**Background**

A rental firm lends bench automation to small electronics assemblers. Its customers want a bench-top screw-driving robot with two work tables, so that one operator can reload one table while the robot works on the other. Units change hands often, are run by people new to them, and get hard use.

**Goals**

- Drive M3 × 6 pan-head screws from bulk, at 0.2 to 0.8 N·m, one every 3.5 s on average.
- Report a screw that is missing or stands proud.
- First job: plastic housings 210 × 60 × 20 mm with a circuit board and a loose ribbon. Each takes three screws, up to 140 mm apart. Each table holds four housings.
- Carry 5 kg on each table, and a 3 kg tool on the head, screwdriver included.
- Let a customer's own fixture be fitted in ten minutes, one way round only.
- Let the drives be adjusted and the electrics serviced while the robot stands on its feet.

**Constraints**

- 300 robots a year; a middle-priced product.
- Bench space with everything in motion: 900 mm wide, 850 mm deep with rear fittings but without plugs, 950 mm high with cable loops.
- At most 72 kg with fixtures and work, as it is moved at every hire.
- 230 V, 600 W; shop air at 0.4 to 0.6 MPa.
- Dry indoor use. Screws will be dropped on it, and must not jam it.
- The operator's hands are beside a working machine. They must not be caught by moving parts, and one stop button must take power from every motion. Nothing may drop when power fails.
- The maker is a small sheet-metal and machining shop. It can't pay for moulds or casting tools at this volume, and a small team assembles by hand.

# The design

**Two tables under one line of bit**

Four housings at 82 mm pitch make a fixture 335 × 238 mm. Two of them with a screw feeder between give a screw field 534 mm wide and 272 mm deep. A gantry over fixed tables could cover it, but its beam would sweep over the table being reloaded, and so would the elbow of a jointed arm. I fix the bridge, let each table slide under it, and give the head only X and Z. The bit then works on one line, 333 mm behind the deck's front edge.

Each table travels 376 mm between buffers. At the front, the fixture's rear edge stands 24 mm ahead of the nozzle plate, clear for loading. X travels ±275 mm and the controller stops 3 mm short, which leaves 5 mm beyond the outermost screw at 267 mm. Fixtures pass between the posts with 14 mm to spare, or 4 mm if a latch is left turned outward.

Blowing screws through a hose would save the trip to the feeder, but needs jaws and a hose for each screw size. A bought presenter with vacuum pick-up is easier to change between hires. Its pick point lies on the bit's line, so fetching needs X and Z only. The worst screw takes 0.55 s to pick, two X moves of 0.42 s, and 1.2 s to drive: 12 turns at 1,000 rpm take 0.72 s, and the rest is Z travel and the clutch. That is 2.6 s.

**One belt kit for four axes**

At 800 mm/s a 10 mm lead screw would turn at 4,800 rpm, too fast for a stepper. A 20-tooth pulley of 3 mm pitch moves 60 mm a turn, so the motor runs at 800 rpm. A NEMA 23 closed-loop stepper holds 1.9 N·m, or 1.9 / 0.00955 = 199 N at the belt. I count on 195 N peak and 95 N continuous.

- **Y:** a table with its empty fixture is about 4.7 kg. With 5 kg more and the rotor it is 10.2 kg, and 95 N gives 9 m/s².
- **X:** the head with a 3 kg tool is about 9.4 kg, so the same motor serves.
- **Z:** about 4.5 kg hangs on it, 44 N of the 95. Only Z can fall, so only Z has a brake: 2 N·m / 0.00955 = 209 N.

The motor's shaft runs through the pulley into a flanged bearing in a yoke. With the motor's front bearing about 7 mm behind its flange, that outer bearing takes 28.5 / 40.5 = 70% of the belt's pull.

Y runs on one size 20 rail with two blocks. The full 5 kg at the fixture's far edge makes 49 N × 0.142 m = 7 N·m of roll, little for that size. X carries its weight out in front, so it gets two size 15 rails 80 mm apart. Even with all 9.4 kg at the bit, 197 mm from the beam, each rail sees 92 × 197 / 80 = 227 N. The posts are 38 × 70 mm extrusions. Half of 195 N on each, 392 mm above the base frame, bends them 0.1 mm as plain cantilevers, and the beam across them reduces that.

**A runaway table**

A loaded table at 0.8 m/s brings ½ × 10.2 × 0.64 = 3.3 J. The polyurethane buffers, at about 200 N/mm, take 3.6 J in 6 mm, and the rails run on that far. If the drive still pushes at its peak, the buffer gives 6.8 mm and 1.36 kN, and a block's end seal overruns the rail by under 1 mm. That stays open: the rail must grow by 1 mm at each end, for which the bed has room.

The blow lands 44.5 mm above the Y bed's lower edge, while the end plate's screws sit only 4 mm above it, since only the bed's 8 mm floor is thick enough for their threads. Five M4 screws then see 1,360 × 44.5 / 4 / 5 = 3.0 kN each. Three would see 5.0 kN, close to the 5.6 kN at which a class 8.8 screw yields.

**Holding a screw and feeling it seat**

The driver is a bought clutch type, 0.1 to 1 N·m, clamped in a two-piece holder on a miniature rail. A spring presses it down with 16 N, rising to about 44 N over 12 mm, so Z need not stop exactly at the screw's head. A seated screw lifts the float by 3 mm. At 3.3 mm a flag cuts a light switch, which reports a screw standing 0.3 mm proud. A vacuum switch reports a missing one.

The nozzle's sleeve is sprung too. Suction of 0.08 N/mm² over its 8 mm bore lifts it with 4 N, so its spring starts at 5.3 N. The sleeve is hardened 420 stainless in a brass body, and one set screw frees the body for a change of bit.

**Loose screws and strangers' fixtures**

Each Y bed is an extruded channel whose walls stand 10.5 mm above the deck, so a screw can't roll in. The slot under the cover is 8 mm. The saddle's wings pass 7.5 mm above the deck, over a 5.6 mm screw head.

The tables have M5 threads on a 25 mm grid, and two pins at 100 and 88 mm from the middle, so a fixture fits one way only. Fixtures are phenolic laminate, about half as heavy as aluminium.

**Shop and build**

With no moulds, the housing is 1.5 mm 5052 aluminium sheet, laser-cut, folded, welded and powder coated. Its deck is squeezed between the posts and their pads, but the machine's loads go into a 12 mm 6061 plate frame on four turned legs. Posts, beam, Y beds and Y covers are sawn from extrusions, so long straight walls and the Y rail's locating ridge come free. Carriages and plates are milled from 6061 in few set-ups. Motors, rails, drives, supplies, presenter, screen and safety parts are bought.

The order is frame and legs, housing, the two Y units built on the bench, presenter and fixtures, posts and X unit, Z unit, then float, driver and nozzle. Rear cover, cable carrier, floor, electrics and rear panel close it. Head cables and air rise in the left post and follow a carrier of 63 mm radius, ten times the thickest cable.

The electrics lie on a drawer that comes out to the right after four screws. It needs 550 mm of free bench there. The Y cover slides out to the rear, the bridge's front cover slides sideways, and the head cover lifts off, each opening a belt tensioner.

**Against the brief**

- **Rate, 3.5 s:** 2.6 s calculated; to be tested with the presenter.
- **Torque:** met for the moment of tightening, 0.1 to 1 N·m; the driver gives only 0.3 N·m continuously, so its heating at 0.8 N·m every 3.5 s is to be tested.
- **Missing or proud screw:** to be tested; housing tolerances eat into the 0.3 mm, and must be added up first.
- **Four housings a table, every screw in reach:** met, with 5 mm left in X and 11 mm in Y. The loose ribbon is drawn 22 mm below the raised nozzle, but nothing holds it there: the fixture needs a clip for it.
- **5 kg and 3 kg:** motors and brake carry them by the sums above, as do the main rails at rest. The twist on X's two blocks when the head meets a buffer must be worked out against the maker's rating; the float's small rail and its bracket are to be tested with a 3 kg tool.
- **Fixture change:** one way only, met; ten minutes for four screws, to be tested.
- **Service on its feet:** met for tensioners and electrics.
- **Width 900 mm:** met at 806 mm. With the head far right, the carrier swings 28 mm past the bridge.
- **Depth 850 mm:** met at 763 mm. **Height 950 mm:** to be tested; the cable loop stands at about 855 mm with the driver low, and I expect about 900 mm with it 85 mm higher.
- **72 kg:** not shown; without a guard I estimate 69 kg, too near the limit for an estimate to settle: 67 kg of parts, and about 60 m of cable and tube at 30 g/m, 2 kg. In steel sheet the housing and covers would weigh about 23 kg, and the robot 84 kg. In aluminium of the same thickness they weigh 23 × 2.7 / 7.85 = 8 kg. The light curtain or enclosure and the transport locks must fit into the 3 kg left, so the robot must be weighed with them. The floor under the drawer is a third as stiff as in steel, and must be checked for sag.
- **230 V, 600 W:** to be tested; supplies of 350, 108 and 70 W, all at full output and 88% efficiency, would draw 600 W, which leaves no margin.
- **Air:** the regulator covers 0.05 to 0.85 MPa; the ejector's suction at 0.4 MPa is to be tested.
- **Dropped screws:** to be tested; one that stands on its head is 8.4 mm tall, and the saddle knocks it over.
- **Nothing drops:** met for the head, by the Z brake, and for a screw on the nozzle while the shop air lasts. The screw falls when the suction ends, so the air valve is a normally open one, which keeps the suction on without power; it also uses air until the hose is shut.
- **Stop button:** to be tested. Two contacts feed a safety relay that cuts drive power, enables, brake and driver. The screw presenter and the fan would run on if the 24 V supply fed them directly, so they share the brake's contact on the relay, which adds 14.4 W / 24 V = 0.6 A to it. The button sits 350 mm to the right of the middle, where its head clears a passing fixture by 17 mm, or a latch left turned outward by 7 mm. At 306 mm the right table's fixture would overhang it, and it could be struck from the front but not from above.
- **Hands:** missed. The head comes within 5 mm of the posts, the fixtures pass them at 14 mm, and nothing keeps hands out. The robot needs a light curtain or enclosure before it is hired out. Still to be worked out are where it stands in the 94 mm of width and 87 mm of depth left, how far from the moving parts for the time they take to stop, and how it lets one table be reloaded while the robot works on the other.
- **Dry indoor use:** met; frame and housing are aluminium, and the sheet steel is painted, galvanised or stainless.
- **Hard use:** not shown; wear of belts, carrier and float is to be tested. The tables and the X carriage slide freely without power, and need transport locks, which aren't in the model yet.
- **Price:** not costed; parts, assembly hours and dies for four extruded sections must be totalled before release.

The model that follows has no light curtain or enclosure yet. It can't be released until one is in it.

design.py (build123d, millimetres) builds the pieces and their assembly, and ends with product, the parts list, where each made piece names the folder of its shop programs. Its other words: bodies: what moves as one, the first standing still; joins: how the copies of a body hold; joints: a tree, each at 0 in the pose drawn; stops: copies that meet at the end of a range; loops: pins that close a linkage; couples: gears, screws, belts and cables; springs: their two ends; cables: drawn only; order: each copy with the way it comes from, and how far; show: about six seconds of the product at work; yearly: how many are made in a year; spec: the ratings, loads, sizes and flows of such a product; drives: what moves each axis; tools: tool points with their payload. Part 1 of 5:

FILE: design.py
"""Benchtop screw-driving robot: a fixed bridge with an X-Z head over two sliding tables."""

import math
from collections import defaultdict
from functools import cache
from typing import NamedTuple

from build123d import *


UP, DOWN, RIGHT, LEFT, BACK, FRONT = (0, 0, 1), (0, 0, -1), (1, 0, 0), (-1, 0, 0), (0, 1, 0), (0, -1, 0)
SIDES = (-1, 1)
PITCH = {3: 0.5, 4: 0.7, 5: 0.8, 6: 1, 8: 1.25}
CLEARANCE = {3: 3.4, 4: 4.5, 5: 5.5, 6: 6.6, 8: 9}
SHEET_CLEARANCE = {3: 4, 4: 5.2}  # in folded sheet, to take up the bends' scatter
COUNTERBORE = {3: (6, 3.5), 4: (8, 4.5), 5: (9.5, 5.5)}
CAP_HEAD = {3: (5.5, 2.5), 4: (7, 3), 5: (8.5, 4), 6: (10, 5), 8: (13, 6)}  # ISO 4762: head, key
BUTTON_HEAD = {3: (5.7, 1.65, 2), 4: (7.6, 2.2, 2.5)}  # ISO 7380: head, height, key
NUT = {4: (7, 3.2), 5: (8, 4.7)}  # ISO 4032: across flats, height
CLINCH_HOLE, STANDOFF_HOLE = 5.4, 4.2
LEAD_IN = 0.3
PIN_GRIP, PIN_SLIP = 0.02, 0.03  # a dowel's hole is reamed so much under or over
DOWEL, DATUM_PIN, DATUM_L, DATUM_PROUD = 6, 4, 10, 2.5  # a rail is pushed against its datum pins
REBATE, WASHER = 1, (4.3, 9, 0.8)  # the step that a spacer bar lies against; ISO 7089 M4
SHEET, BRACKET_SHEET, HEAVY_SHEET = 1.5, 2, 4  # bent to an inside radius of one thickness
COVER_PLAY = 0.5

# Base. The origin is on the floor, under the middle of the deck's front edge.
BASE_W, BASE_D, DECK_Z, FOOT_H, FOOT_STUD = 750, 635, 180, 25, 23
CONSOLE_RUN, CONSOLE_DROP, DECK_SEAM = 70, 113, 0.5
SEAM_LAND, SEAM_LANDS_X = 8, (-270, -110, 0, 110, 270)  # they set the seam, and are welded from below
REAR_Y = BASE_D - SHEET
REAR_FLANGE, PAN_FLANGE, PAN_PLAY = 24, 22, 1.5
REAR_SCREWS_X, REAR_SCREWS_Z = (-340, -110, 110, 340), (38, 165)
FRAME_T, DECK_GAP = 12, 30
FRAME_TOP = DECK_Z - SHEET - DECK_GAP
FRAME_Z = FRAME_TOP - FRAME_T
FRAME_BARS = ((33, 95), (218, 258), (353, 377), (460, 530))  # cross members, from y to y
FRAME_HALF, FRAME_WINDOW_HALF, FRAME_TAIL = 356, 275, (320, 600)
LEG_D, LEG_H = 35, FRAME_Z - FOOT_H - SHEET
LEGS = [(side * x, y) for side in SIDES for x, y in ((298, 51), (345, 580))]
DECK_SCREWS = [(side * x, y) for side in SIDES for x, y in ((336, 43), (336, 128), (347, 24), (118, 238))]
DECK_BUTTON_X, DECK_BUTTONS_Y = -336, (105, 69)
DECK_GROMMET = (0, 560)

# Console: x, and distance down the slope.
BUTTON_HOLE, PANEL_NUT_H = 22.2, 3  # 22 mm panel devices
SCREEN_W, SCREEN_H, SCREEN_CUT, SCREEN_AT = 190, 116, (176, 102), (0, -66)
BUTTON_INNER_X, BUTTON_OUTER_X, BUTTON_ROW = 155, 223, -67
STOP_AT, ROCKER_AT, ROCKER_CUT = (350, BUTTON_ROW), (306, -102), (22, 28.5)  # no fixture passes over the stop button
SCREEN_T, SCREEN_DEPTH, SCREEN_RECESS, SCREEN_ACTIVE = 6, 28, (138, 88), (128, 72)
BEZEL_H, LENS_D, BUTTON_DEPTH, ROCKER_DEPTH, STOP_HEAD, STOP_COLLAR, STOP_DEPTH = 2.2, 19, 30, 26, 30, 8, 47

# Rear panel and electrical plate: x and z, x and y. All
INLET_AT, INLET_CUT = (300, 95), (27.5, 32)  # IEC 60320 C14
INLET_PINS, INLET_DEPTH = ((-7, 3), (7, 3), (0, 7)), 32
FAN_AT, FAN_SIDE, FAN_T, FAN_PITCH, FAN_BORE = (0, 100), 80, 25, 71.5, 76
SOCKETS_AT, SOCKET_HOLE = ((-130, 85), (-90, 85)), 16.2  # GX16
BUZZER_AT, REGULATOR_AT, AIR_GROMMET_AT = (80, 85), (-320, 115), (-264, 115)
PANEL_EARTH_AT, PAN_EARTH_AT, SHELL_EARTH_X, FRAME_EARTH_AT = (255, 70), (300, 570), 280, (300, 330)
TAG_L, TAG_T = 16, 0.8
REGULATOR_OUT, FITTING_L, VALVE_H, VALVE_PORTS = 22, 10, 18, (-8, 8)
UNITS = {"drive": (76, 42), "controller": (150, 38), "driver box": (80, 50), "contactor": (45, 58), "terminals": (30, 26), "filter": (50, 36), "safety relay": (45, 60)}  # width, height
STRIP_W, STRIP_H = 10, 8  # terminal strips
SUPPLIES, SUPPLY_H, SUPPLY_STEP = {"motor": (215, 115), "logic": (129, 97)}, 30, 20
TRAY_HALF, TRAY_Y, TRAY_LIFT, TRAY_FRONT_H = 275, (84, 516), 10, 26  # the plate is a drawer, which comes out to the right
TRAY_X = BASE_W / 2 - TRAY_HALF
TRAY_Z = FOOT_H + TRAY_LIFT
TRAY_TOP = TRAY_Z + SHEET
TRAY_EARTH_AT = (252, 270)
TRACK_L, TRACK_H, TRACK_FOOT, TRACK_LIP, TRACK_PLAY = 530, 12.5, 14, 8, 1
HATCH_Y, HATCH_TOP = (80, 520), 120
DOOR_Y, DOOR_Z = (60, 540), (15, 128)  # its lower edge hangs under the base as a grip
DOOR_SCREWS, DOOR_TRAY_SCREWS = [(y, z) for y in (70, 530) for z in (55, 110)], [(y, 51) for y in (215, 385)]
DRIVES_AT = [(-225 + 110 * k, 445) for k in range(4)]  # Z, X, Y1, Y2
CONTROLLER_AT, BOARD_AT, RELAY_AT, DRIVER_BOX_AT = (-175, 290), (10, 290), (117, 290), (190, 275)
MOTOR_SUPPLY_AT, LOGIC_SUPPLY_AT = (-160, 150), (45, 150)
CONTACTOR_AT, TERMINALS_AT, FILTER_AT, VALVE_AT = (170, 150), (235, 150), (235, 450), (-185, 362)
BOARD_L, BOARD_W, BOARD_T, BOARD_INSET = 140, 80, 1.6, 5
BOARD_PLUGS = {"controller": (-63, 0)}
BOARD_PLUGS |= {name: (x, 33) for name, x in zip(("home x", "home y1", "head", "presenter", "home y2", "driver box"), (-48, -33, -12, 9, 24, 42))}
BOARD_PLUGS |= {name: (x, -33) for name, x in zip(("valve", "buzzer", "lamp", "fan", "z drive", "safety relay"), (-45, -30, -15, 0, 18, 40))} | {"supply": (63, 0)}
BOARD_HOLES = [(a * (BOARD_L / 2 - BOARD_INSET), b * (BOARD_W / 2 - BOARD_INSET)) for a in SIDES for b in SIDES]

# Belt kit, alike on all four axes. An axis has its own frame: x from idler to motor, z out of its bed. All
BED_T = 8
BELT_PITCH, BELT_W, BELT_LAND, BELT_BACK, BELT_TOOTH = 3, 15, 0.38, 0.8, 1.15  # HTD 3M
PULLEY_TEETH, PULLEY_FLANGE_D, PULLEY_FLANGE, PULLEY_L, PULLEY_HUB = 20, 23, 1.2, 19, 5
PITCH_R = PULLEY_TEETH * BELT_PITCH / (2 * math.pi)
BELT_H, CARRIAGE_H = 13.5, 28  # the belt's middle and the carriage's underside, over the bed
MOTOR_SIDE, MOTOR_L, MOTOR_PITCH, MOTOR_PILOT, MOTOR_SHAFT = 56.4, 76, 47.14, 38.1, 8  # NEMA 23
MOTOR_FLANGE, SHAFT_L, SHAFT_FLAT, ROTOR = 5, 35, (3.5, 5, 20), (35, -14, 48)  # flat: from the axis, start, end; rotor: diameter, top, length
BRAKE_L, ENCODER_L, PLUG_W, PLUG_H, PLUG_T, PLUG_Z = 29, 18, 16, 15, 10, 8
FORK_H, FORK_W, FORK_CHEEK, FORK_NOSE, FORK_THROAT, FORK_BACK = 27, 18, 3, 7, 13, 23
FORK_PULL_H, FORK_PLAY, FORK_EAR = 19, 3, 21
FORK_LOCKS = [(x, -15.5) for x in (-16, 0)]
ANCHOR_L, ANCHOR_H, ANCHOR_T, ANCHOR_SCREW = 36, 26, 12, 12
IDLER_PIN, SPACER_D, SPACER_T = 5, 6.8, 0.9
BEARING_D, BEARING_W, BEARING_RACE = 11, 5, 6.9  # 685
SLEEVE_BETWEEN, MOTOR_BORE, MOTOR_RECESS, PULLEY_WAY = PULLEY_L - 2 * BEARING_W, MOTOR_PILOT + 0.2, 2, PULLEY_FLANGE_D + 1
END_BEARING_D, END_BEARING_W, END_BEARING_RACE = 14, 4, 10.5  # MF148: it takes 70% of the belt's pull off the motor
END_FLANGE_D, END_FLANGE_T, END_SHIM = 15.6, 0.8, (8.1, 10, 0.3)  # the bearing is trapped between the yoke and a shim on the pulley
YOKE_L, YOKE_W, YOKE_H, YOKE_GAP, YOKE_SCREW = 42, 20, 27.5, 25, 17
YOKE_BRIDGE = END_BEARING_W - END_FLANGE_T
YOKE_SINK = 3.1  # the screws' heads stay under the carriage, and their tips off the motor's spigot
CLAMP_L, CLAMP_T, CLAMP_FOOT, GRIP_T, GRIP_SCREW_X, GRIP_GROOVE = 31, 10, 0.7, 4, 11, 2.5
CLAMP_Y = -(PITCH_R + BELT_BACK + CLAMP_T / 2)
CLAMP_SCREWS_X, GRIP_SCREWS_H = (-5, 5), (BELT_H - 10, BELT_H + 10)
BUMPER_D, BUMPER_H, BUMPER_STUD = 15, 8, 10  # on Z
BUFFER_D, BUFFER_L, BUFFER_STUD, BUFFER_GIVE = 16, 25, 10, 6  # on X and Y: 200 N/mm, so it takes 3.6 J
SOFT_LIMIT = 3  # the controller keeps so far from the buffers
FLAG_L, FLAG_H, FLAG_FOOT, FLAG_SCREWS = 16, 17, 15.5, ((-4.5, -10.5), (4.5, -10.5))
SENSOR_SCREWS_X, SENSOR_SLEEVE, SENSOR_H, SENSOR_SLOT = (-9.5, 9.5), 10, 22.5, 13.5


class Guide(NamedTuple):
    """A profile rail and its block, to the maker's sizes."""

    width: float
    rail_h: float
    pitch: float
    screw: int
    hole: float
    head: float
    sink: float
    height: float
    gap: float
    block_w: float
    block_l: float
    steel_l: float
    holes: tuple
    deep: float


RAIL_20 = Guide(20, 17.5, 60, 5, 6, 9.5, 8.5, 30, 4.6, 44, 77.5, 50.5, (36, 32), 6)
RAIL_15 = Guide(15, 15, 60, 4, 4.5, 7.5, 5.3, 28, 4.3, 34, 61.4, 39.4, (26, 26), 5)
RAIL_12 = Guide(12, 8, 25, 3, 3.5, 6, 4.5, 13, 3, 27, 45.4, 32.4, (20, 20), 3.5)  # the long block: 36 N m static


class Slide(NamedTuple):
    """One linear axis in its own frame; ends are the carriage's middle at its two stops."""

    guide: Guide
    rails_y: tuple
    blocks_x: tuple
    ends: tuple
    idler: float
    motor: float
    belt_y: float
    flag: tuple  # x on the carriage, y, turn
    home: int  # the end that has the switch
    clamp: float = 0  # the belt clamp's x on the carriage
    buffer: tuple = ()  # y and height of the buffers in the carriage's ends
    datums: tuple = ()  # pins beside the last rail, from its middle

    @property
    def reach(self):
        return max(self.blocks_x) + self.guide.block_l / 2

    @property
    def rail_x(self):
        return sum(self.ends) / 2

    @property
    def rail_l(self):
        return int(self.ends[1] - self.ends[0] + 2 * (self.reach + BUFFER_GIVE * bool(self.buffer)))

    @property
    def sensor(self):
        return self.ends[self.home] + self.flag[0], self.flag[1]

    @property
    def datum_pins(self):
        return [(self.rail_x + x, self.rails_y[-1] + (self.guide.width + DATUM_PIN) / 2) for x in self.datums]

    @property
    def anchor(self):
        return self.idler - FORK_BACK - FORK_PLAY - ANCHOR_T / 2, self.belt_y


Y_AXIS = Slide(RAIL_20, (-16,), (-41.25, 41.25), (121, 497), 99, 564, 28, (20, 48, 0), 0, clamp=15, buffer=(15, 8.5))
X_AXIS = Slide(RAIL_15, (-40, 40), (0,), (-275, 275), -306, 315, 0, (-42, 20, 180), 0, clamp=6, buffer=(-40, 4), datums=(-270, 0, 270))
Z_AXIS = Slide(RAIL_15, (-16,), (-32, 32), (508, 608), 460, 745, 28, (50, -41, 0), 1, datums=(-70, 70))
Y_POSES, X_POSE, Z_POSE = (237, 126), 174, 523
RAISED = 45  # the head is lifted so far before X or Y moves

# Y units and tables
Y_AXIS_X, Y_COVER_W, Y_COVER_H, Y_FROM, Y_TO = 192, 124, 30, 16, 616
Y_BED_Z = FRAME_TOP + BED_T
Y_BED_W, Y_WALL, Y_WALL_H, Y_END_T, Y_END_DROP = 120, 4, 34, 12, 12  # wall and skirt leave a slot of 8, too narrow for a finger
Y_SHOULDER = (3, 2)  # the ridge that the rail lies against
Y_OPENING_W = 122
Y_COVER_TOP = DECK_Z + Y_COVER_H - Y_BED_Z
Y_COVER_SKIRT, Y_COVER_SCREW = 11.5, 30
Y_END_PITCH = 20
Y_END_SCREWS = [k * Y_END_PITCH for k in range(-2, 3)]  # below the deck, they hold an end plate against the buffer
Y_COVER_T, Y_SKIRT_T = 2.5, 6
Y_BED_ROWS = (48, 238, 495)
Y_BED_SCREWS, Y_BED_PINS = [(x, side * 48) for x in Y_BED_ROWS for side in SIDES], [(x, 5) for x in Y_BED_ROWS[::2]]
Y_BED_SLOT = (8, DOWEL + 0.05)  # long, wide: the front dowel places the bed, the rear one only sets its direction
SADDLE_W, SADDLE_T, SADDLE_LIFT, SADDLE_PLAY, TABLE_SHIFT = 152, 13, 3, 1, -14  # its wings pass over a screw that lies on the deck
SADDLE_X = (Y_FROM + Y_END_T + BUFFER_L - Y_AXIS.ends[0], Y_TO - Y_END_T - BUFFER_L - Y_AXIS.ends[1])
BLOCK_SEAT = RAIL_20.block_w + 0.1
RISER_L, RISER_T, RISER_SCREW = 100, 12, 40
TABLE_L, TABLE_W, TABLE_T, TABLE_TOP = 220, 156, 10, 246
RISER_H = TABLE_TOP - TABLE_T - Y_BED_Z - CARRIAGE_H - SADDLE_T + REBATE
RISER_Y = (SADDLE_W - RISER_T) / 2
TABLE_GRID, TABLE_PINS_X, TABLE_SINK = 25, (-100, 88), 7  # the pins stand unevenly, so a fixture goes on one way only

# Fixture, about its table's middle, with +x toward the outside of the machine
FIXTURE_W, FIXTURE_L, FIXTURE_T, FIXTURE_SHIFT = 238, 335, 24, 7
WORK_L, WORK_W, WORK_X, NEST_DEPTH, NEST_R, NEST_PITCH, CHANNEL_W = 210, 60, 5, 10, 7, 82, 92
WORK_LIP_L, WORK_LIP_H, NEST_PLAY = 5, 9.6, 0.6  # two sprung pins take up the play
THRUST_D, THRUST_KNURL, THRUST_L, THRUST_NOSE, THRUST_BAY = 6, 0.05, 7, (3, 4), 14
THRUST_SET = 0.5  # the seated work pushes each nose aside by half its stroke
THRUST_END, THRUST_SIDE = (WORK_X + (WORK_L + THRUST_NOSE[0]) / 2 - THRUST_SET, 16), (20, (WORK_W + THRUST_NOSE[0]) / 2 - THRUST_SET)
FIXTURE_PIN, FIXTURE_SLOT = DOWEL + 0.05, 8
ROWS = [(k - 1.5) * NEST_PITCH for k in range(4)]
FIXTURE_SCREWS = [(a * 2 * TABLE_GRID, b * 2 * TABLE_GRID) for a in SIDES for b in SIDES]
STAND_W, STAND_L, STAND_H, STAND_X = 22, 40, 30, 91
STANDS = [(a * STAND_X, b * (FIXTURE_L - STAND_L) / 2) for a in SIDES for b in SIDES]
BAR_W, BAR_L, BAR_T, BAR_SCREWS_Y = 16, 325, 4, (-158, 0, 158)
BAR_X = FIXTURE_SHIFT - (FIXTURE_W - BAR_W) / 2
BAR_SCREW_X = -2
LATCH_X, LATCH_REACH, LATCH_W = FIXTURE_SHIFT + FIXTURE_W / 2 - 5, 10, 10
LATCH_STUD, LATCH_STUD_IN, LATCH_HEEL, LATCH_RELIEF = 20, 9, 2, (20, 0.5)  # the latch bridges from a heel on the rim to the work
WORK_WALL_H, WORK_BOARD, WORK_BOARD_H = 17, (182, 34, 1.6), 15
WORK_SCREWS = ((-70, 13), (23, -13), (70, 13))
WORK_KEY, WORK_PEGS, WORK_PEG = WORK_SCREWS[1], ((-70, -13), (70, -13)), 3  # the boss that is cored from below; the board's pegs
WORK_PLUG, WORK_CHIPS, RIBBON_AT, RIBBON_W, RIBBON_H = (-85, 0), ((-38, -2), (2, 3), (58, -5)), (40, 6), 18, 27

# Bridge
POST_W, POST_D, POST_X, POST_Y, POST_TOP = 38, 70, 351, 495, 598
POST_VOID, POST_SCREW = (24, 42), (10, 28)
POST_SCREWS = [(a * POST_SCREW[0], b * POST_SCREW[1]) for a in SIDES for b in SIDES]
POST_PINS = [(0, b * POST_SCREW[1]) for b in SIDES]
BRIDGE_X, BRIDGE_Z, BRIDGE_H, BRIDGE_END_T = (-378, 398), 541, 122, 8
BRIDGE_FRONT, BRIDGE_SLOT, BRIDGE_REAR = POST_Y - POST_D / 2 - SHEET, (492.5, 503.5), 635
BRIDGE_TOP = BRIDGE_Z + BRIDGE_H / 2
BRIDGE_SCREW, BRIDGE_END_SCREW = 44, 33
BEAM_Y = POST_Y + POST_D / 2
BEAM_FROM, BEAM_TO = -BRIDGE_X[1] + BRIDGE_END_T, -BRIDGE_X[0] - BRIDGE_END_T
BEAM_H, BEAM_D, BEAM_WALL, BEAM_GAP, BEAM_SCREW = BRIDGE_H - 2 * (SHEET + COVER_PLAY), 32, 4, 62, 45
SILL_LIP, SILL_TAB, SILL_SCREWS = 16, 58, ((479, 34), (479, 50))  # y, and height over the bridge's underside
CABLE_SLOT, CABLE_SLOT_SHIFT = (18, 44), 3
BEAM_PIN = (339, 12)
X_CARRIAGE_L = 2 * (POST_X - POST_W / 2 - BUFFER_L - X_AXIS.ends[1])  # which leaves a finger's room at each post
X_CARRIAGE_H, X_CARRIAGE_T, X_TONGUE_Y = 152, 8, (16, 40)
X_BAR_T, X_BAR_SCREW, X_BAR_SINK = 12, 22, 4
X_BAR_Y = (X_CARRIAGE_H - X_BAR_T) / 2

# Cable carrier, 20 x 38 inside
LINK_PITCH, LINK_TURN, LINK_H, LINK_W, LINK_SIDE, LINK_BAR, LINK_PIN = 33, 30, 25, 50, 6, 2.5, 7
LINKS, LINKS_LYING, LINK_RELIEF, CARRIER_END_L = 20, 5, 5, 38
CARRIER_R = LINK_PITCH / 2 / math.sin(math.radians(LINK_TURN / 2))
CARRIER_Y, CARRIER_FIXED_X, CARRIER_MOVING_X, CARRIER_SCREWS = 596, -108, 70, (20, 32)
CARRIER_Z = BRIDGE_TOP + LINK_H / 2
CARRIER_SHELF = BRIDGE_TOP + 2 * CARRIER_R
CARRIER_PORT, CARRIER_PORT_X, CARRIER_PORT_MOUTH = (62, 46), -190, 11

# Head. x and y are measured from the bit's axis, z from the floor.
HEAD_X, BIT_Y = -X_POSE, 333
HEAD_W, HEAD_FRONT, HEAD_BACK, HEAD_BOTTOM = 120, 52, 122, 420
HEAD_TOP = 790
HEAD_NOTCH, HEAD_SLOT = (76, 12), (16, 572)
HEAD_SCREWS_Z = (435, 778)
Z_PLATE_W = HEAD_W - 2 * SHEET
HEAD_FLOOR_TOP, HEAD_FLOOR_SCREW = HEAD_BOTTOM + SHEET, 28
X_BAR_D = BEAM_Y - CARRIAGE_H - X_CARRIAGE_T - BIT_Y - HEAD_BACK + REBATE
Z_SLIDE_X, Z_SLIDE_Y, Z_SLIDE_T = (-84, 67), (-57, 24), 10
Z_SLIDE_NOTCH = (-64, -20)  # its inside corner; the lower bumper meets the slide here
Z_STOP_T, Z_STOP_L, Z_STOP_H, Z_STOP_Y, Z_STOP_SCREW = 12, 26, 44, -42, 7
Z_STOP_GROOVE = Z_STOP_T + 0.3  # each stop stands in a groove across the travel
Z_STOPS_X = [end + edge + side * (BUMPER_H + Z_STOP_T / 2) for side, end, edge in zip(SIDES, Z_AXIS.ends, (Z_SLIDE_NOTCH[0], Z_SLIDE_X[1]))]
NECK_W, NECK_Z, NECK_SCREWS_Z = 12, (442, 467), (447, 462)
NECK_KEY, NECK_GROOVE = 1.5, NECK_W + 0.1  # both its ends lie in grooves
FLOAT_Y, FLOAT_T, FLOAT_W, FLOAT_TONGUE_W, FLOAT_Z = 42, 8, 60, 34, (375, 430, 478)
FLOAT_RAIL_Z, FLOAT_RAIL_L, FLOAT_TRAVEL, FLOAT_PIN_PITCH = 410, 70, 12, 56
FLOAT_STOP_Z = FLOAT_RAIL_Z + FLOAT_RAIL_L / 2
FLOAT_BLOCK_Z = FLOAT_STOP_Z - FLOAT_TRAVEL - RAIL_12.block_l / 2
FLOAT_SCREWS, FLOAT_LUG_T, FLOAT_LUG_R = ((-11, 452), (-11, 470)), 8, 6
NECK_D = HEAD_BACK - BED_T - CARRIAGE_H - Z_SLIDE_T - FLOAT_Y - FLOAT_T + 2 * NECK_KEY
COLUMN_AT, COLUMN_D, COLUMN_Z, COLUMN_THREADS, COLLAR_H = (26, 22), 5, (370, 486), (10, 26), 6.2
FLOAT_SPRING = dict(wire=1.0, outer=7.6, active_coils=15, free_length=40, fitted_length=33)
HOLDER_W, HOLDER_CHEEK, HOLDER_FRONT, HOLDER_Z, HOLDER_GAP = 68, 6, -24, (378, 430), 1
HOLDER_BACK = FLOAT_Y - RAIL_12.height
CAP_W, CAP_H, CAP_SCREW_X = 55, 28, 24.5
CAP_SCREW_Z = HOLDER_Z[1] - CAP_H / 2
CAP_PIN, CAP_PIN_L, CAP_PIN_IN, CAP_PIN_Z = 3, 12, 6.5, CAP_SCREW_Z + 9
DRIVER_D, DRIVER_Z, NOSE_Z, CHUCK_Z = 42, 377, 337, 323
DRIVER_ROWS = ((432, 20.5, 20.5, 2), (455, 22, 22, 2.1), (478, 24, 23, 2.3), (502, 27, 24, 2.5), (525, 30, 25, 2.6), (547, 28, 24, 2.6), (570, 24, 22, 2.6), (592, 20, 19, 2.5))  # z, half width, half depth, fullness
DRIVER_CORD_X, DRIVER_CORD_Z = -7, 670
ROD_D, ROD_Y, ROD_STUD = 6, 25, 6
ROD_FLATS = (5, 6)  # for a spanner: across, long
NOZZLE_PLATE_Z, NOZZLE_PLATE, NOZZLE_ARM = 310, (24, 62, 10), 12
SPIGOT_H, SPIGOT_FLAT, NOZZLE_LIP_BORE = 8, 6.5, 6
NOZZLE_TURN = -45  # the elbow points to the left rear, clear of the work's ribbon
NOZZLE_Z, NOZZLE_D, NOZZLE_SPIGOT, NOZZLE_BORE, NOZZLE_ROOM = 290, 18, 14, 8, 21
NOZZLE_PORT_Z, NOZZLE_FLAT, NOZZLE_SCREW_Z, SPIGOT_PLAY = 303, 8, 293.5, 0.015
BIT_D, BIT_TIP_Z, BIT_L = 4, 282.5, 60  # 4 mm round bit shank
SEAL, SEAL_BORE, SEAL_SEAT, BUSH_H = (4, 2), 7.5, 6, 3.5  # the O-ring's bore and cord: it is squeezed 12%
TIP_Z, SLEEVE_L, SLEEVE_BORE, SLEEVE_MOUTH, SLEEVE_TRAVEL = 279, 20, 4.6, (5.8, 2.2), 5  # mouth for an M3 pan head
SLEEVE_SPRING = dict(wire=0.7, outer=7.4, active_coils=6, free_length=16, fitted_length=12)  # 5.3 N against 4 N of suction; 11.9 N at most, under the float's 16 N
EJECTOR_X, EJECTOR_Z, EJECTOR_SCREWS_Z = -88, 655, (672, 698)
EJECTOR, EJECTOR_AIR_H = (16, 32, 96), 87
JUNCTION_AT, JUNCTION, TUBE_PORT, TUBE_X = (0, 665), (40, 25, 36), (102, 548), -46
TUBE_OUT_Y = 78
ELBOW_H, ELBOW_REACH, ELBOW_STUD = 12, 18.5, 3.5
FLOAT_SWITCH_Z, FLOAT_SWITCH_H, FLOAT_SWITCH_SLOT = 457.5, 15, 8
FLOAT_SEATED, FLOAT_TRIP = 3, 3.3  # the float's lift over a seated screw, and where the flag cuts the switch's beam
FLOAT_FLAG_H, FLOAT_FLAG_VANE, FLOAT_FLAG_Y, FLOAT_FLAG_SCREWS_Z, FLOAT_FLAG_ADJUST = 49, 9.5, 15, (412, 424), 4
SHELF_X, SHELF_SCREWS_X, SHELF_SCREW_Z = (12, 66), (22, 46), 702

# Presenter
PRESENTER_W, PRESENTER_D, PRESENTER_H, PRESENTER_Y, PRESENTER_FEET = 134, 197, 170, 308, 6
PRESENTER_STEP = (70, 80, 85)  # depth of the low front, its height in front and behind
PICK_H, PRESENTER_SKIN, PRESENTER_NOTCH, PRESENTER_LAMP = 84, 1.5, (34, 46), (46, 126, 6)
PLINTH_W, PLINTH_Y, PLINTH_T, PLINTH_RIM, PLINTH_FLOOR = 200, (277, 521), 10, 12, 6
PLINTH_SLOTS, PLINTH_ADJUST = [(a * 77, y) for a in SIDES for y in (365, 480)], 10
CLEAT_W, CLEAT_H, CLEAT_FOOT, CLEAT_SCREW, CLEATS_Y = 24, 24, 19, (12, 16), (322, 440)
PLINTH_TOP = DECK_Z + PLINTH_FLOOR
PRESENTER_Z = PLINTH_TOP + PRESENTER_FEET


# ---------------------------------------------------------------- features


class Bore(NamedTuple):
    """A drilled hole: plain, tap or ream. sink is a counterbore's diameter and depth."""

    kind: str
    at: tuple
    along: tuple
    d: float
    depth: float
    blind: bool = False
    sink: tuple = (0, 0)
    fine: float = 0

    @property
    def pitch(self):
        return self.fine or PITCH.get(self.d, 0)

    @property
    def pilot(self):
        """Diameter and depth of the drill that goes first."""
        if self.kind == "tap":
            return round(self.d - self.pitch + 0.01, 1), self.depth + 3 * self.pitch * self.blind
        if self.kind == "ream":
            return round(self.d - 0.2, 1), self.depth + 0.2 * self.blind
        return self.d, self.depth


def plain(d, along, depth, points):
    return [Bore("plain", p, along, d, depth) for p in points]


def clear(size, along, depth, points, sunk=False):
    """sunk is True for the usual counterbore, or its depth."""
    sink = COUNTERBORE[size] if sunk is True else (COUNTERBORE[size][0], sunk) if sunk else (0, 0)
    return [Bore("plain", p, along, CLEARANCE[size], depth, False, sink) for p in points]


def roomy(size, along, depth, points):
    return plain(SHEET_CLEARANCE[size], along, depth, points)


def tapped(size, along, depth, points, blind=False):
    return [Bore("tap", p, along, size, depth, blind) for p in points]


def reamed(d, along, depth, points, blind=False):
    return [Bore("ream", p, along, d, depth, blind) for p in points]


def level(z, points):
    return [(x, y, z) for x, y in points]


def grid(x, y, dx, dy):
    return [(x + a * dx / 2, y + b * dy / 2) for a in SIDES for b in SIDES]


def facing(at, way):
    return Location(Plane(origin=at, z_dir=way))


@cache
def revolved(*outline):
    """A round body about z, from its half outline (r, z)."""
    with BuildPart() as body:
        with BuildSketch(Plane.XZ):
            Polygon(*outline, align=None)
        revolve(axis=Axis.Z)
    return body.part


def hollow(bore):
    """The room that a bore takes, from its mouth at z = 0 downward."""
    r, (pilot_d, pilot_depth) = bore.d / 2, bore.pilot
    if bore.sink[0]:
        mouth = [(bore.sink[0] / 2, 0), (bore.sink[0] / 2, -bore.sink[1]), (r, -bore.sink[1])]
    else:
        mouth = [(r, 0)] if bore.kind == "plain" else [(r + LEAD_IN, 0), (r, -LEAD_IN)]
    point = pilot_d / 2 / math.tan(math.radians(59))
    floor = [(pilot_d / 2, -bore.depth), (pilot_d / 2, -pilot_depth), (0, -pilot_depth - point)] if bore.blind else [(0, -bore.depth)]
    return revolved((0, 0), *mouth, (r, -bore.depth), *floor)


def drill(*patterns):
    add([facing(b.at, -Vector(b.along)) * hollow(b) for bores in patterns for b in bores], mode=Mode.SUBTRACT)


def block(x0, x1, y0, y1, z0, z1, mode=Mode.ADD):
    with Locations(((x0 + x1) / 2, (y0 + y1) / 2, (z0 + z1) / 2)):
        Box(abs(x1 - x0), abs(y1 - y0), abs(z1 - z0), mode=mode)


def rod(d, start, way, length, mode=Mode.ADD):
    with Locations(facing(start, way)):
        Cylinder(d / 2, length, align=(Align.CENTER, Align.CENTER, Align.MIN), mode=mode)


def slab(x0, x1, y0, y1, z0, z1, radius, mode=Mode.ADD):
    """A block with round upright edges."""
    with BuildSketch(Plane.XY.offset(z0)) as plan:
        with Locations(((x0 + x1) / 2, (y0 + y1) / 2)):
            RectangleRounded(abs(x1 - x0), abs(y1 - y0), radius)
    extrude(plan.sketch, amount=z1 - z0, mode=mode)


def hexagon(across, z0, z1, mode=Mode.ADD):
    with BuildSketch(Plane.XY.offset(z0)) as plan:
        RegularPolygon(across / 2, 6, major_radius=False)
    extrude(plan.sketch, amount=z1 - z0, mode=mode)


def rounded(plane, *corners):
    """A sketch through corners (u, v) or (u, v, radius)."""
    with BuildSketch(plane) as sketch:
        Polygon(*[c[:2] for c in corners], align=None)
        for u, v, radius in (c for c in corners if len(c) > 2):
            fillet(sketch.vertices().sort_by_distance((u, v, 0))[0], radius)
    return sketch.sketch


def inset(line, depth):
    """The line moved to its right by depth, with mitred corners."""
    points = [Vector(*p) for p in line]
    normals = [(b - a).normalized().cross(Vector(UP)) for a, b in zip(points, points[1:])]
    moved = [p + (m + n) * (depth / (1 + m.dot(n))) for p, m, n in zip(points, [normals[0], *normals], [*normals, normals[-1]])]
    return [(p.X, p.Y) for p in moved]


def folded(plane, outside, t=SHEET):
    """The section of a bent sheet from its outer line, which turns right at each bend."""
    inside = inset(outside, t)
    return rounded(plane, outside[0], *[(*p, 2 * t) for p in outside[1:-1]], outside[-1], inside[-1], *[(*p, t) for p in inside[-2:0:-1]], inside[0])


def threads(*patterns):
    return [{"male": False, "d": b.d, "pitch": b.pitch, "from": b.at, "to": tuple(Vector(b.at) + Vector(b.along) * b.depth)} for bores in patterns for b in bores]


def male(d, pitch, start, end):
    return {"male": True, "d": d, "pitch": pitch, "from": start, "to": end}


def female(d, pitch, start, end):
    return {"male": False, "d": d, "pitch": pitch, "from": start, "to": end}


CONSOLE = Plane(origin=(0, 0, DECK_Z), x_dir=RIGHT, z_dir=(0, -CONSOLE_DROP, CONSOLE_RUN))
REAR = Plane(origin=(0, REAR_Y, 0), x_dir=RIGHT, z_dir=FRONT)  # the rear panel's inside: x, height, inward
Y_FRAMES = [Location(Plane(origin=(side * Y_AXIS_X, 0, Y_BED_Z), x_dir=BACK, z_dir=UP)) for side in SIDES]
X_FRAME = Location(Plane(origin=(0, BEAM_Y, BRIDGE_Z), x_dir=LEFT, z_dir=FRONT))
Z_FRAME = Location(Plane(origin=(HEAD_X, BIT_Y + HEAD_BACK - BED_T, 0), x_dir=UP, z_dir=FRONT))
HEAD = Pos(HEAD_X, BIT_Y, 0)


# ---------------------------------------------------------------- base

SHELL_LINE = ((-CONSOLE_RUN, FOOT_H), (-CONSOLE_RUN, DECK_Z - CONSOLE_DROP), (0, DECK_Z), (REAR_Y, DECK_Z), (REAR_Y, DECK_Z - REAR_FLANGE))
CONSOLE_BUTTONS = [(side * x, BUTTON_ROW) for side in SIDES for x in (BUTTON_INNER_X, BUTTON_OUTER_X)]
POSTS = [Pos(side * POST_X, POST_Y) for side in SIDES]
POST_FEET = [(side * POST_X + x, POST_Y + y) for side in SIDES for x, y in POST_SCREWS]
POST_DOWELS = [(side * POST_X + x, POST_Y + y) for side in SIDES for x, y in POST_PINS]
DECK_HOLES = roomy(4, DOWN, SHEET, level(DECK_Z, DECK_SCREWS))


@cache
def make_console():
    with BuildPart() as console:
        extrude(folded(Plane.YZ, (*SHELL_LINE[:3], (Y_FROM - DECK_SEAM, DECK_Z))), amount=BASE_W / 2, both=True)
        for x in SEAM_LANDS_X:
            block(x - SEAM_LAND / 2, x + SEAM_LAND / 2, Y_FROM - DECK_SEAM, Y_FROM, DECK_Z - SHEET, DECK_Z)
        with BuildSketch(CONSOLE):
            with Locations(SCREEN_AT):
                RectangleRounded(*SCREEN_CUT, 1)
            with Locations(ROCKER_AT):
                Rectangle(*ROCKER_CUT)
            with Locations(*CONSOLE_BUTTONS, STOP_AT):
                Circle(BUTTON_HOLE / 2)
        extrude(amount=-SHEET, mode=Mode.SUBTRACT)
    return console.part


@cache
def make_shell():
    with BuildPart() as shell:
        extrude(folded(Plane.YZ, ((Y_FROM, DECK_Z), *SHELL_LINE[3:])), amount=BASE_W / 2, both=True)
        with BuildSketch(Plane.XY.offset(DECK_Z)):
            with Locations(*[(side * Y_AXIS_X, Y_TO / 2) for side in SIDES]):
                RectangleRounded(Y_OPENING_W, Y_TO + 1, 1)
            with Locations(*POSTS):
                RectangleRounded(*POST_VOID, 4)  # cable ways
            for d, points in ((BUTTON_HOLE, [(DECK_BUTTON_X, y) for y in DECK_BUTTONS_Y]), (CLEARANCE[8], POST_FEET), (CLEARANCE[6], POST_DOWELS), (SHEET_CLEARANCE[4], PLINTH_SLOTS), (10, [DECK_GROMMET])):
                with Locations(*points):
                    Circle(d / 2)
        extrude(amount=-SHEET, mode=Mode.SUBTRACT)
        drill(DECK_HOLES, plain(CLINCH_HOLE, FRONT, SHEET, [(x, REAR_Y, REAR_SCREWS_Z[1]) for x in REAR_SCREWS_X]), plain(4, FRONT, SHEET, [(SHELL_EARTH_X, REAR_Y, REAR_SCREWS_Z[1])]))
    return shell.part


@cache
def make_side_panel():
    low, knee, brow, heel, hem = inset(SHELL_LINE, SHEET)
    step = hem[1] - 0.5
    with BuildPart() as panel:
        extrude(rounded(Plane.XY, low, (REAR_Y, FOOT_H), (REAR_Y, step), (hem[0], step), (*heel, SHEET), (*brow, SHEET), (*knee, SHEET)), amount=SHEET, dir=UP)
    return panel.part


@cache
def make_hatch_panel():  # the right side, with the drawer's opening
    with BuildPart() as panel:
        add(make_side_panel())
        slab(*HATCH_Y, 0, HATCH_TOP, 0, SHEET, 6, Mode.SUBTRACT)
        drill(plain(CLINCH_HOLE, UP, SHEET, level(0, DOOR_SCREWS)))
    return panel.part


DOOR_HOLES, DOOR_TRAY_HOLES = [roomy(4, DOWN, SHEET, level(SHEET, points)) for points in (DOOR_SCREWS, DOOR_TRAY_SCREWS)]


@cache
def make_drawer_front():
    with BuildPart() as door:
        slab(*DOOR_Y, *DOOR_Z, 0, SHEET, 4)
        drill(DOOR_HOLES, DOOR_TRAY_HOLES)
    return door.part


PAN_HALF, PAN_FRONT = BASE_W / 2 - SHEET - PAN_PLAY, -CONSOLE_RUN + SHEET + PAN_PLAY


@cache
def make_bottom_pan():
    corner = 2 * SHEET
    with BuildPart() as pan:
        along = ((REAR_Y, PAN_FLANGE), (REAR_Y, 0), (PAN_FRONT, 0), (PAN_FRONT, PAN_FLANGE))
        extrude(folded(Plane.YZ, along), amount=PAN_HALF - corner - SHEET, both=True)
        across = ((PAN_HALF, 0), (-PAN_HALF, 0), (-PAN_HALF, PAN_FLANGE))
        extrude(folded(Plane.XZ.offset(-(PAN_FRONT + REAR_Y) / 2), across), amount=(REAR_Y - PAN_FRONT) / 2 - corner - SHEET, both=True)
        with BuildSketch():
            with GridLocations(20, 0, 24, 1):
                SlotOverall(60, 5, rotation=90)  # air inlet
        extrude(amount=SHEET, mode=Mode.SUBTRACT)
        drill(clear(8, UP, SHEET, level(0, LEGS)), plain(4, UP, SHEET, level(0, [PAN_EARTH_AT])))
        drill(plain(CLINCH_HOLE, FRONT, SHEET, [(x, REAR_Y, REAR_SCREWS_Z[0] - FOOT_H) for x in REAR_SCREWS_X]))
    return pan.part


@cache
def make_drawer_track():
    under = TRACK_H - SHEET
    with BuildPart() as track:
        section = rounded(Plane.YZ, (-TRACK_FOOT, 0), (0, 0, 2 * SHEET), (0, under, SHEET), (TRACK_LIP, under), (TRACK_LIP, TRACK_H), (-SHEET, TRACK_H, 2 * SHEET), (-SHEET, SHEET, SHEET), (-TRACK_FOOT, SHEET))
        extrude(section, amount=TRACK_L / 2, both=True)
    return track.part


REAR_HOLES = roomy(4, UP, SHEET, [(x, z, -SHEET) for x in REAR_SCREWS_X for z in REAR_SCREWS_Z])
FAN_HOLES = clear(4, UP, SHEET, level(-SHEET, grid(*FAN_AT, FAN_PITCH, FAN_PITCH)))
REGULATOR_HOLES = clear(4, DOWN, SHEET, [(REGULATOR_AT[0] + side * 12, REGULATOR_AT[1], 0) for side in SIDES])


@cache
def make_rear_panel():
    top = DECK_Z - 2 * SHEET
    with BuildPart() as panel:
        with BuildSketch():
            with Locations((0, (FOOT_H + top) / 2)):
                RectangleRounded(BASE_W, top - FOOT_H, 2)
            with Locations(INLET_AT):
                Rectangle(*INLET_CUT, mode=Mode.SUBTRACT)
            for rise in range(-32, 33, 8):  # fan guard
                with Locations((FAN_AT[0], FAN_AT[1] + rise)):
                    SlotOverall(2 * int(math.sqrt((FAN_BORE / 2) ** 2 - rise**2)) - 2, 5, mode=Mode.SUBTRACT)
            for d, points in ((SOCKET_HOLE, SOCKETS_AT), (BUTTON_HOLE, [BUZZER_AT]), (10, [AIR_GROMMET_AT]), (4, [PANEL_EARTH_AT])):
                with Locations(*points):
                    Circle(d / 2, mode=Mode.SUBTRACT)
        extrude(amount=-SHEET)
        drill(REAR_HOLES, FAN_HOLES, REGULATOR_HOLES)
    return panel.part


FRAME_LEG_HOLES = clear(8, DOWN, FRAME_T, level(FRAME_T, LEGS))
FRAME_POST_HOLES = clear(8, UP, FRAME_T, level(0, POST_FEET))
BED_DOWELS = [(side * Y_AXIS_X - y, x) for side in SIDES for x, y in Y_BED_PINS]
FRAME_BORES = [
    *tapped(6, DOWN, FRAME_T, [(side * Y_AXIS_X - y, x, FRAME_T) for side in SIDES for x, y in Y_BED_SCREWS]),
    *tapped(4, DOWN, FRAME_T, level(FRAME_T, [*DECK_SCREWS, *PLINTH_SLOTS, FRAME_EARTH_AT])),
    *reamed(DOWEL - PIN_GRIP, DOWN, FRAME_T, level(FRAME_T, POST_DOWELS + BED_DOWELS)),
]


@cache
def make_frame():
    (front, _), *_, (post_front, rear) = FRAME_BARS
    wide = POST_X + POST_W / 2
    half = [(328, front, 4), (328, Y_FROM, 4), (FRAME_HALF, Y_FROM, 4), (FRAME_HALF, 52, 4), (316, 52, 8), (316, 121, 8), (FRAME_HALF, 121, 4), (FRAME_HALF, 140, 4), (325, 170, 20), (325, post_front - 20, 8), (wide, post_front - 20, 4), (wide, FRAME_TAIL[1], 10), (*FRAME_TAIL, 10), (FRAME_TAIL[0], rear + 4, 12)]
    with BuildPart() as frame:
        extrude(rounded(Plane.XY, *half, *[(-x, y, r) for x, y, r in reversed(half)]), amount=FRAME_T, dir=UP)
        with BuildSketch():
            for (_, start), (end, _) in zip(FRAME_BARS, FRAME_BARS[1:]):
                with Locations((0, (start + end) / 2)):
                    RectangleRounded(2 * FRAME_WINDOW_HALF, end - start, 15)
            with Locations(*POSTS):
                RectangleRounded(POST_VOID[0] - 2, POST_VOID[1] - 2, 5)
            with Locations(*[(side * Y_AXIS_X - Y_AXIS.belt_y, Y_AXIS.anchor[0]) for side in SIDES]):
                SlotCenterToCenter(2 * ANCHOR_SCREW, FRAME_T)  # room for the heads of the anchors' screws
        extrude(amount=FRAME_T, mode=Mode.SUBTRACT)
        drill(FRAME_LEG_HOLES, FRAME_POST_HOLES, FRAME_BORES)
    return frame.part


LEG_BORES = [*tapped(8, DOWN, 24, [(0, 0, LEG_H)], blind=True), *tapped(8, UP, 24, [(0, 0, 0)], blind=True)]


@cache
def make_leg():
    with BuildPart() as leg:
        rod(LEG_D, (0, 0, 0), UP, LEG_H)
        chamfer(leg.edges().filter_by(GeomType.CIRCLE), 1)
        drill(LEG_BORES)
    return leg.part


def ears(at, length, z=0):
    return [(at[0], at[1] + side * length / 2, z) for side in SIDES]


MOTOR_SUPPLY_HOLES = clear(4, UP, SHEET, level(0, grid(*MOTOR_SUPPLY_AT, 150, 50)))
LOGIC_SUPPLY_HOLES = clear(3, UP, SHEET, level(0, grid(*LOGIC_SUPPLY_AT, 105, 77)))
EAR_PITCH = {"drive": 110, "controller": 92, "driver box": 112, "contactor": 66, "terminals": 104, "filter": 76, "safety relay": 104}
EARED = [*[("drive", at) for at in DRIVES_AT], ("controller", CONTROLLER_AT), ("driver box", DRIVER_BOX_AT), ("contactor", CONTACTOR_AT), ("terminals", TERMINALS_AT), ("filter", FILTER_AT), ("safety relay", RELAY_AT)]
VALVE_SCREWS = ((-17.5, 9), (17.5, 9))
TRAY_NUTS = [*[p for kind, at in EARED for p in ears(at, EAR_PITCH[kind])], *[(VALVE_AT[0] + x, VALVE_AT[1] + y, 0) for x, y in VALVE_SCREWS]]
BOARD_POSTS = [(BOARD_AT[0] + x, BOARD_AT[1] + y) for x, y in BOARD_HOLES]


@cache
def make_electrical_plate():
    (front, rear), sole, relief = TRAY_Y, SHEET - TRAY_LIFT, 3 * SHEET
    with BuildPart() as plate:
        extrude(folded(Plane.YZ, ((front, sole), (front, SHEET), (rear, SHEET), (rear, sole))), amount=TRAY_HALF - relief, both=True)  # runners
        for end in (((-TRAY_HALF, sole), (-TRAY_HALF, SHEET), (0, SHEET)), ((TRAY_HALF, TRAY_FRONT_H), (TRAY_HALF, 0), (0, 0))):
            extrude(folded(Plane.XZ.offset(-(front + rear) / 2), end), amount=(rear - front) / 2 - relief - TRACK_LIP, both=True)
        drill(plain(CLINCH_HOLE, LEFT, SHEET, [(TRAY_HALF, y, z - TRAY_Z) for y, z in DOOR_TRAY_SCREWS]), plain(4, UP, SHEET, level(0, [TRAY_EARTH_AT])))
        drill(MOTOR_SUPPLY_HOLES, LOGIC_SUPPLY_HOLES, plain(CLINCH_HOLE, UP, SHEET, TRAY_NUTS), plain(STANDOFF_HOLE, UP, SHEET, level(0, BOARD_POSTS)))
    return plate.part


BOARD_BORES = plain(3.2, DOWN, BOARD_T, level(BOARD_T, BOARD_HOLES))


@cache
def make_interface_board():
    with BuildPart() as board:
        block(-BOARD_L / 2, BOARD_L / 2, -BOARD_W / 2, BOARD_W / 2, 0, BOARD_T)
        drill(BOARD_BORES)
    return board.part


# ---------------------------------------------------------------- belt kit, all

FORK_BORES = [
    *reamed(IDLER_PIN - PIN_GRIP, DOWN, FORK_H, [(0, 0, FORK_H)]),
    *tapped(4, RIGHT, FORK_BACK - FORK_THROAT, [(-FORK_BACK, 0, FORK_PULL_H)]),
]


@cache
def make_idler_fork():
    with BuildPart() as fork:
        block(-FORK_BACK, FORK_NOSE, -FORK_W / 2, FORK_W / 2, 0, FORK_H)
        block(-FORK_THROAT, FORK_NOSE, -FORK_W / 2, FORK_W / 2, FORK_CHEEK, FORK_H - FORK_CHEEK, Mode.SUBTRACT)
        with BuildSketch():  # the ear for the lock screws
            with Locations((-FORK_BACK, -FORK_EAR)):
                Rectangle(FORK_BACK + FORK_NOSE, FORK_EAR - FORK_W / 2, align=Align.MIN)
            with Locations(*FORK_LOCKS):
                SlotCenterToCenter(2 * FORK_PLAY, CLEARANCE[4], mode=Mode.SUBTRACT)
        extrude(amount=FORK_CHEEK)
        drill(FORK_BORES)
    return fork.part


ANCHOR_PULL = clear(4, RIGHT, ANCHOR_T, [(-ANCHOR_T / 2, 0, FORK_PULL_H)], sunk=True)
ANCHOR_BORES = [*ANCHOR_PULL, *tapped(4, UP, 10, [(0, side * ANCHOR_SCREW, 0) for side in SIDES], blind=True)]


def anchor_holes(axis):
    x, y = axis.anchor
    return clear(4, UP, BED_T, [(x, y + side * ANCHOR_SCREW, -BED_T) for side in SIDES])


@cache
def make_idler_anchor():
    with BuildPart() as anchor:
        block(-ANCHOR_T / 2, ANCHOR_T / 2, -ANCHOR_L / 2, ANCHOR_L / 2, 0, ANCHOR_H)
        drill(ANCHOR_BORES)
    return anchor.part


YOKE_HOLES = clear(3, DOWN, YOKE_H, [(0, side * YOKE_SCREW, YOKE_H) for side in SIDES], sunk=YOKE_SINK)
YOKE_BORES = [*YOKE_HOLES, *reamed(END_BEARING_D - PIN_GRIP / 2, UP, YOKE_BRIDGE, [(0, 0, YOKE_H - YOKE_BRIDGE)])]


@cache
def make_pulley_yoke():
    """Carries the end of the motor's shaft, which centres it before it is screwed down."""
    with BuildPart() as yoke:
        block(-YOKE_W / 2, YOKE_W / 2, -YOKE_L / 2, YOKE_L / 2, 0, YOKE_H)
        block(-YOKE_W / 2, YOKE_W / 2, -YOKE_GAP / 2, YOKE_GAP / 2, 0, YOKE_H - YOKE_BRIDGE, Mode.SUBTRACT)
        drill(YOKE_BORES)
    return yoke.part


@cache
def make_idler_spacer(length):
    with BuildPart() as spacer:
        rod(SPACER_D, (0, 0, 0), UP, length)
        Hole(IDLER_PIN / 2 + 0.05)
    return spacer.part


CLAMP_BORES = [
    *tapped(4, DOWN, 12, [(x, 0, CARRIAGE_H) for x in CLAMP_SCREWS_X], blind=True),
    *tapped(3, FRONT, CLAMP_T, [(side * GRIP_SCREW_X, CLAMP_T / 2, z) for side in SIDES for z in GRIP_SCREWS_H]),
]

@cache
def make_belt_block():
    with BuildPart() as clamp:
        block(-CLAMP_L / 2, CLAMP_L / 2, -CLAMP_T / 2, CLAMP_T / 2, CLAMP_FOOT, CARRIAGE_H)
        drill(CLAMP_BORES)
    return clamp.part


GRIP_HALF, GRIP_DEPTH = BELT_H - CLAMP_FOOT, 1.3
GRIP_GROOVES_X = [(k + 0.5) * BELT_PITCH for k in range(-5, 5)]
GRIP_BORES = clear(3, UP, GRIP_T, [(side * GRIP_SCREW_X, z - BELT_H, -GRIP_T) for side in SIDES for z in GRIP_SCREWS_H])


@cache
def make_belt_grip():
    with BuildPart() as grip:
        block(-CLAMP_L / 2, CLAMP_L / 2, -GRIP_HALF, GRIP_HALF, -GRIP_T, 0)
        with BuildSketch(Plane.XZ):
            with Locations(*[(x, 0) for x in GRIP_GROOVES_X]):
                SlotOverall(2 * GRIP_DEPTH, GRIP_GROOVE, rotation=90)
        extrude(amount=GRIP_HALF, both=True, mode=Mode.SUBTRACT)
        drill(GRIP_BORES)
    return grip.part


FLAG_HOLES = clear(3, UP, SHEET, level(-SHEET, FLAG_SCREWS))


@cache
def make_home_flag():
    with BuildPart() as flag:
        extrude(folded(Plane.YZ, ((-FLAG_FOOT, 0), (SHEET / 2, 0), (SHEET / 2, -FLAG_H))), amount=FLAG_L / 2, both=True)
        drill(FLAG_HOLES)
    return flag.part


def rail_holes(guide, length):
    count = int((length - 12) // guide.pitch) + 1
    return [(k - (count - 1) / 2) * guide.pitch for k in range(count)]


def bed_bores(axis):
    """What every bed has: holes for rail, datum pins, motor, yoke, idler and home switch."""
    x, y = axis.sensor
    return [
        *tapped(axis.guide.screw, DOWN, BED_T, [(axis.rail_x + x, y, 0) for y in axis.rails_y for x in rail_holes(axis.guide, axis.rail_l)]),
        *reamed(DATUM_PIN - PIN_GRIP, DOWN, BED_T, level(0, axis.datum_pins)),
        *tapped(4, DOWN, BED_T, level(0, [(axis.idler + dx, axis.belt_y + dy) for dx, dy in FORK_LOCKS])),
        *tapped(3, DOWN, BED_T, [(axis.motor, axis.belt_y + side * YOKE_SCREW, 0) for side in SIDES]),
        *tapped(5, DOWN, BED_T, level(0, grid(axis.motor, axis.belt_y, MOTOR_PITCH, MOTOR_PITCH))),
        *tapped(3, DOWN, BED_T, [(x + dx, y, 0) for dx in SENSOR_SCREWS_X]),
        *plain(6, DOWN, BED_T, [(x, y, 0)]),
    ]


def motor_seat(axis):
    """The way for the pulley, and the recess for the motor's spigot."""
    for d, depth in ((PULLEY_WAY, BED_T), (MOTOR_BORE, MOTOR_RECESS)):
        rod(d, (axis.motor, axis.belt_y, -BED_T), UP, depth, Mode.SUBTRACT)


def buffer_bores(axis, ends):
    return [b for x, way in zip(ends, (RIGHT, LEFT)) for b in tapped(4, way, BUFFER_STUD + 2, [(x, *axis.buffer)], blind=True)]


def block_holes(axis, depth):
    return clear(axis.guide.screw, DOWN, depth, level(depth, [p for x in axis.blocks_x for y in axis.rails_y for p in grid(x, y, *axis.guide.holes)]))


def clamp_holes(axis, depth):
    return clear(4, DOWN, depth, [(axis.clamp + x, axis.belt_y + CLAMP_Y, depth) for x in CLAMP_SCREWS_X])


def flag_place(axis):
    return Pos(*axis.flag[:2]) * Rot(0, 0, axis.flag[2])


def flag_bores(axis, depth):
    return tapped(3, DOWN, depth, [tuple((flag_place(axis) * Pos(x, y, depth)).position) for x, y in FLAG_SCREWS])


# ---------------------------------------------------------------- Y units, tables and fixtures

Y_BED_X = (Y_FROM + Y_END_T, Y_TO - Y_END_T)
Y_RAIL_EDGE = Y_AXIS.rails_y[0] - RAIL_20.width / 2
Y_BED_HOLES = clear(6, DOWN, BED_T, level(0, Y_BED_SCREWS))
Y_BED_BORES = [
    *bed_bores(Y_AXIS),
    *Y_BED_HOLES,
    *anchor_holes(Y_AXIS),
    *reamed(DOWEL + PIN_SLIP, DOWN, BED_T, level(0, Y_BED_PINS[:1])),
    *[b for x, way in zip(Y_BED_X, (RIGHT, LEFT)) for b in tapped(4, way, 10, [(x, y, -BED_T / 2) for y in Y_END_SCREWS], blind=True)],
]


def y_bed_section():
    outer, inner = Y_BED_W / 2, Y_BED_W / 2 - Y_WALL
    ridge = [(Y_RAIL_EDGE, 0), (Y_RAIL_EDGE, Y_SHOULDER[1]), (Y_RAIL_EDGE - Y_SHOULDER[0], Y_SHOULDER[1]), (Y_RAIL_EDGE - Y_SHOULDER[0], 0)]
    wall = [(outer, -BED_T, 1), (outer, Y_WALL_H, 1), (inner, Y_WALL_H, 1), (inner, 0, 1)]
    return rounded(Plane.YZ, *wall, *ridge, *[(-y, z, r) for y, z, r in reversed(wall)])


@cache
def make_y_bed():
    with BuildPart() as bed:
        extrude(Pos(Y_BED_X[0], 0, 0) * y_bed_section(), amount=Y_BED_X[1] - Y_BED_X[0], dir=RIGHT)
        motor_seat(Y_AXIS)
        with BuildSketch():
            with Locations(Y_BED_PINS[1]):
                SlotOverall(*Y_BED_SLOT)
        extrude(amount=-BED_T, mode=Mode.SUBTRACT)
        drill(Y_BED_BORES)
    return bed.part


Y_END_TOP, Y_END_SHOULDER = Y_COVER_TOP - Y_COVER_T, Y_COVER_TOP - Y_COVER_SKIRT - 1.5
Y_END_HOLES = clear(4, DOWN, Y_END_T, [(x, -BED_T / 2, Y_END_T) for x in Y_END_SCREWS], sunk=True)
Y_END_BORES = [*Y_END_HOLES, *tapped(3, FRONT, 8, [(side * Y_COVER_SCREW, Y_END_TOP, Y_END_T / 2) for side in SIDES], blind=True)]


@cache
def make_y_end_plate():
    wide, narrow = Y_BED_W / 2, Y_COVER_W / 2 - Y_SKIRT_T - COVER_PLAY
    half = [(wide, -Y_END_DROP, 2), (wide, Y_WALL_H, 4), (narrow, Y_END_SHOULDER, 10), (narrow, Y_END_TOP, 2)]
    with BuildPart() as plate:
        extrude(rounded(Plane.XY, *half, *[(-x, y, r) for x, y, r in reversed(half)]), amount=Y_END_T, dir=UP)
        drill(Y_END_BORES)
    return plate.part


Y_COVER_HOLES = roomy(3, DOWN, Y_COVER_T, [(x, side * Y_COVER_SCREW, 0) for x in (Y_FROM + Y_END_T / 2, Y_TO - Y_END_T / 2) for side in SIDES])


def y_cover_section():
    outer, inner = Y_COVER_W / 2, Y_COVER_W / 2 - Y_SKIRT_T
    half = [(outer, 0, 2), (outer, -Y_COVER_SKIRT, 1), (inner, -Y_COVER_SKIRT, 1), (inner, -Y_COVER_T, 1)]
    return rounded(Plane.XY, *half, *[(-y, z, r) for y, z, r in reversed(half)])


@cache
def make_y_cover():
    with BuildPart() as cover:
        extrude(Plane.YZ.offset(Y_FROM) * y_cover_section(), amount=Y_TO - Y_FROM, dir=RIGHT)
        drill(Y_COVER_HOLES)
    return cover.part


RISER_SCREWS, RISER_PINS = grid(0, 0, 2 * RISER_SCREW, 2 * RISER_Y), [(0, side * RISER_Y) for side in SIDES]
WING_TOP = SADDLE_T - REBATE
WALL_GROOVE = (Y_BED_W / 2 - Y_WALL - SADDLE_PLAY, Y_BED_W / 2 + SADDLE_PLAY, Y_WALL_H + SADDLE_PLAY - CARRIAGE_H)  # from y, to y, depth
SADDLE_BUFFERS = buffer_bores(Y_AXIS, SADDLE_X)
SADDLE_BORES = [
    *block_holes(Y_AXIS, SADDLE_T),
    *clamp_holes(Y_AXIS, SADDLE_T),
    *flag_bores(Y_AXIS, SADDLE_T),
    *SADDLE_BUFFERS,
    *tapped(5, DOWN, WING_TOP - SADDLE_LIFT, [(TABLE_SHIFT + x, y, WING_TOP) for x, y in RISER_SCREWS]),
    *reamed(DOWEL - PIN_GRIP, DOWN, WING_TOP - SADDLE_LIFT, [(TABLE_SHIFT + x, y, WING_TOP) for x, y in RISER_PINS]),
]
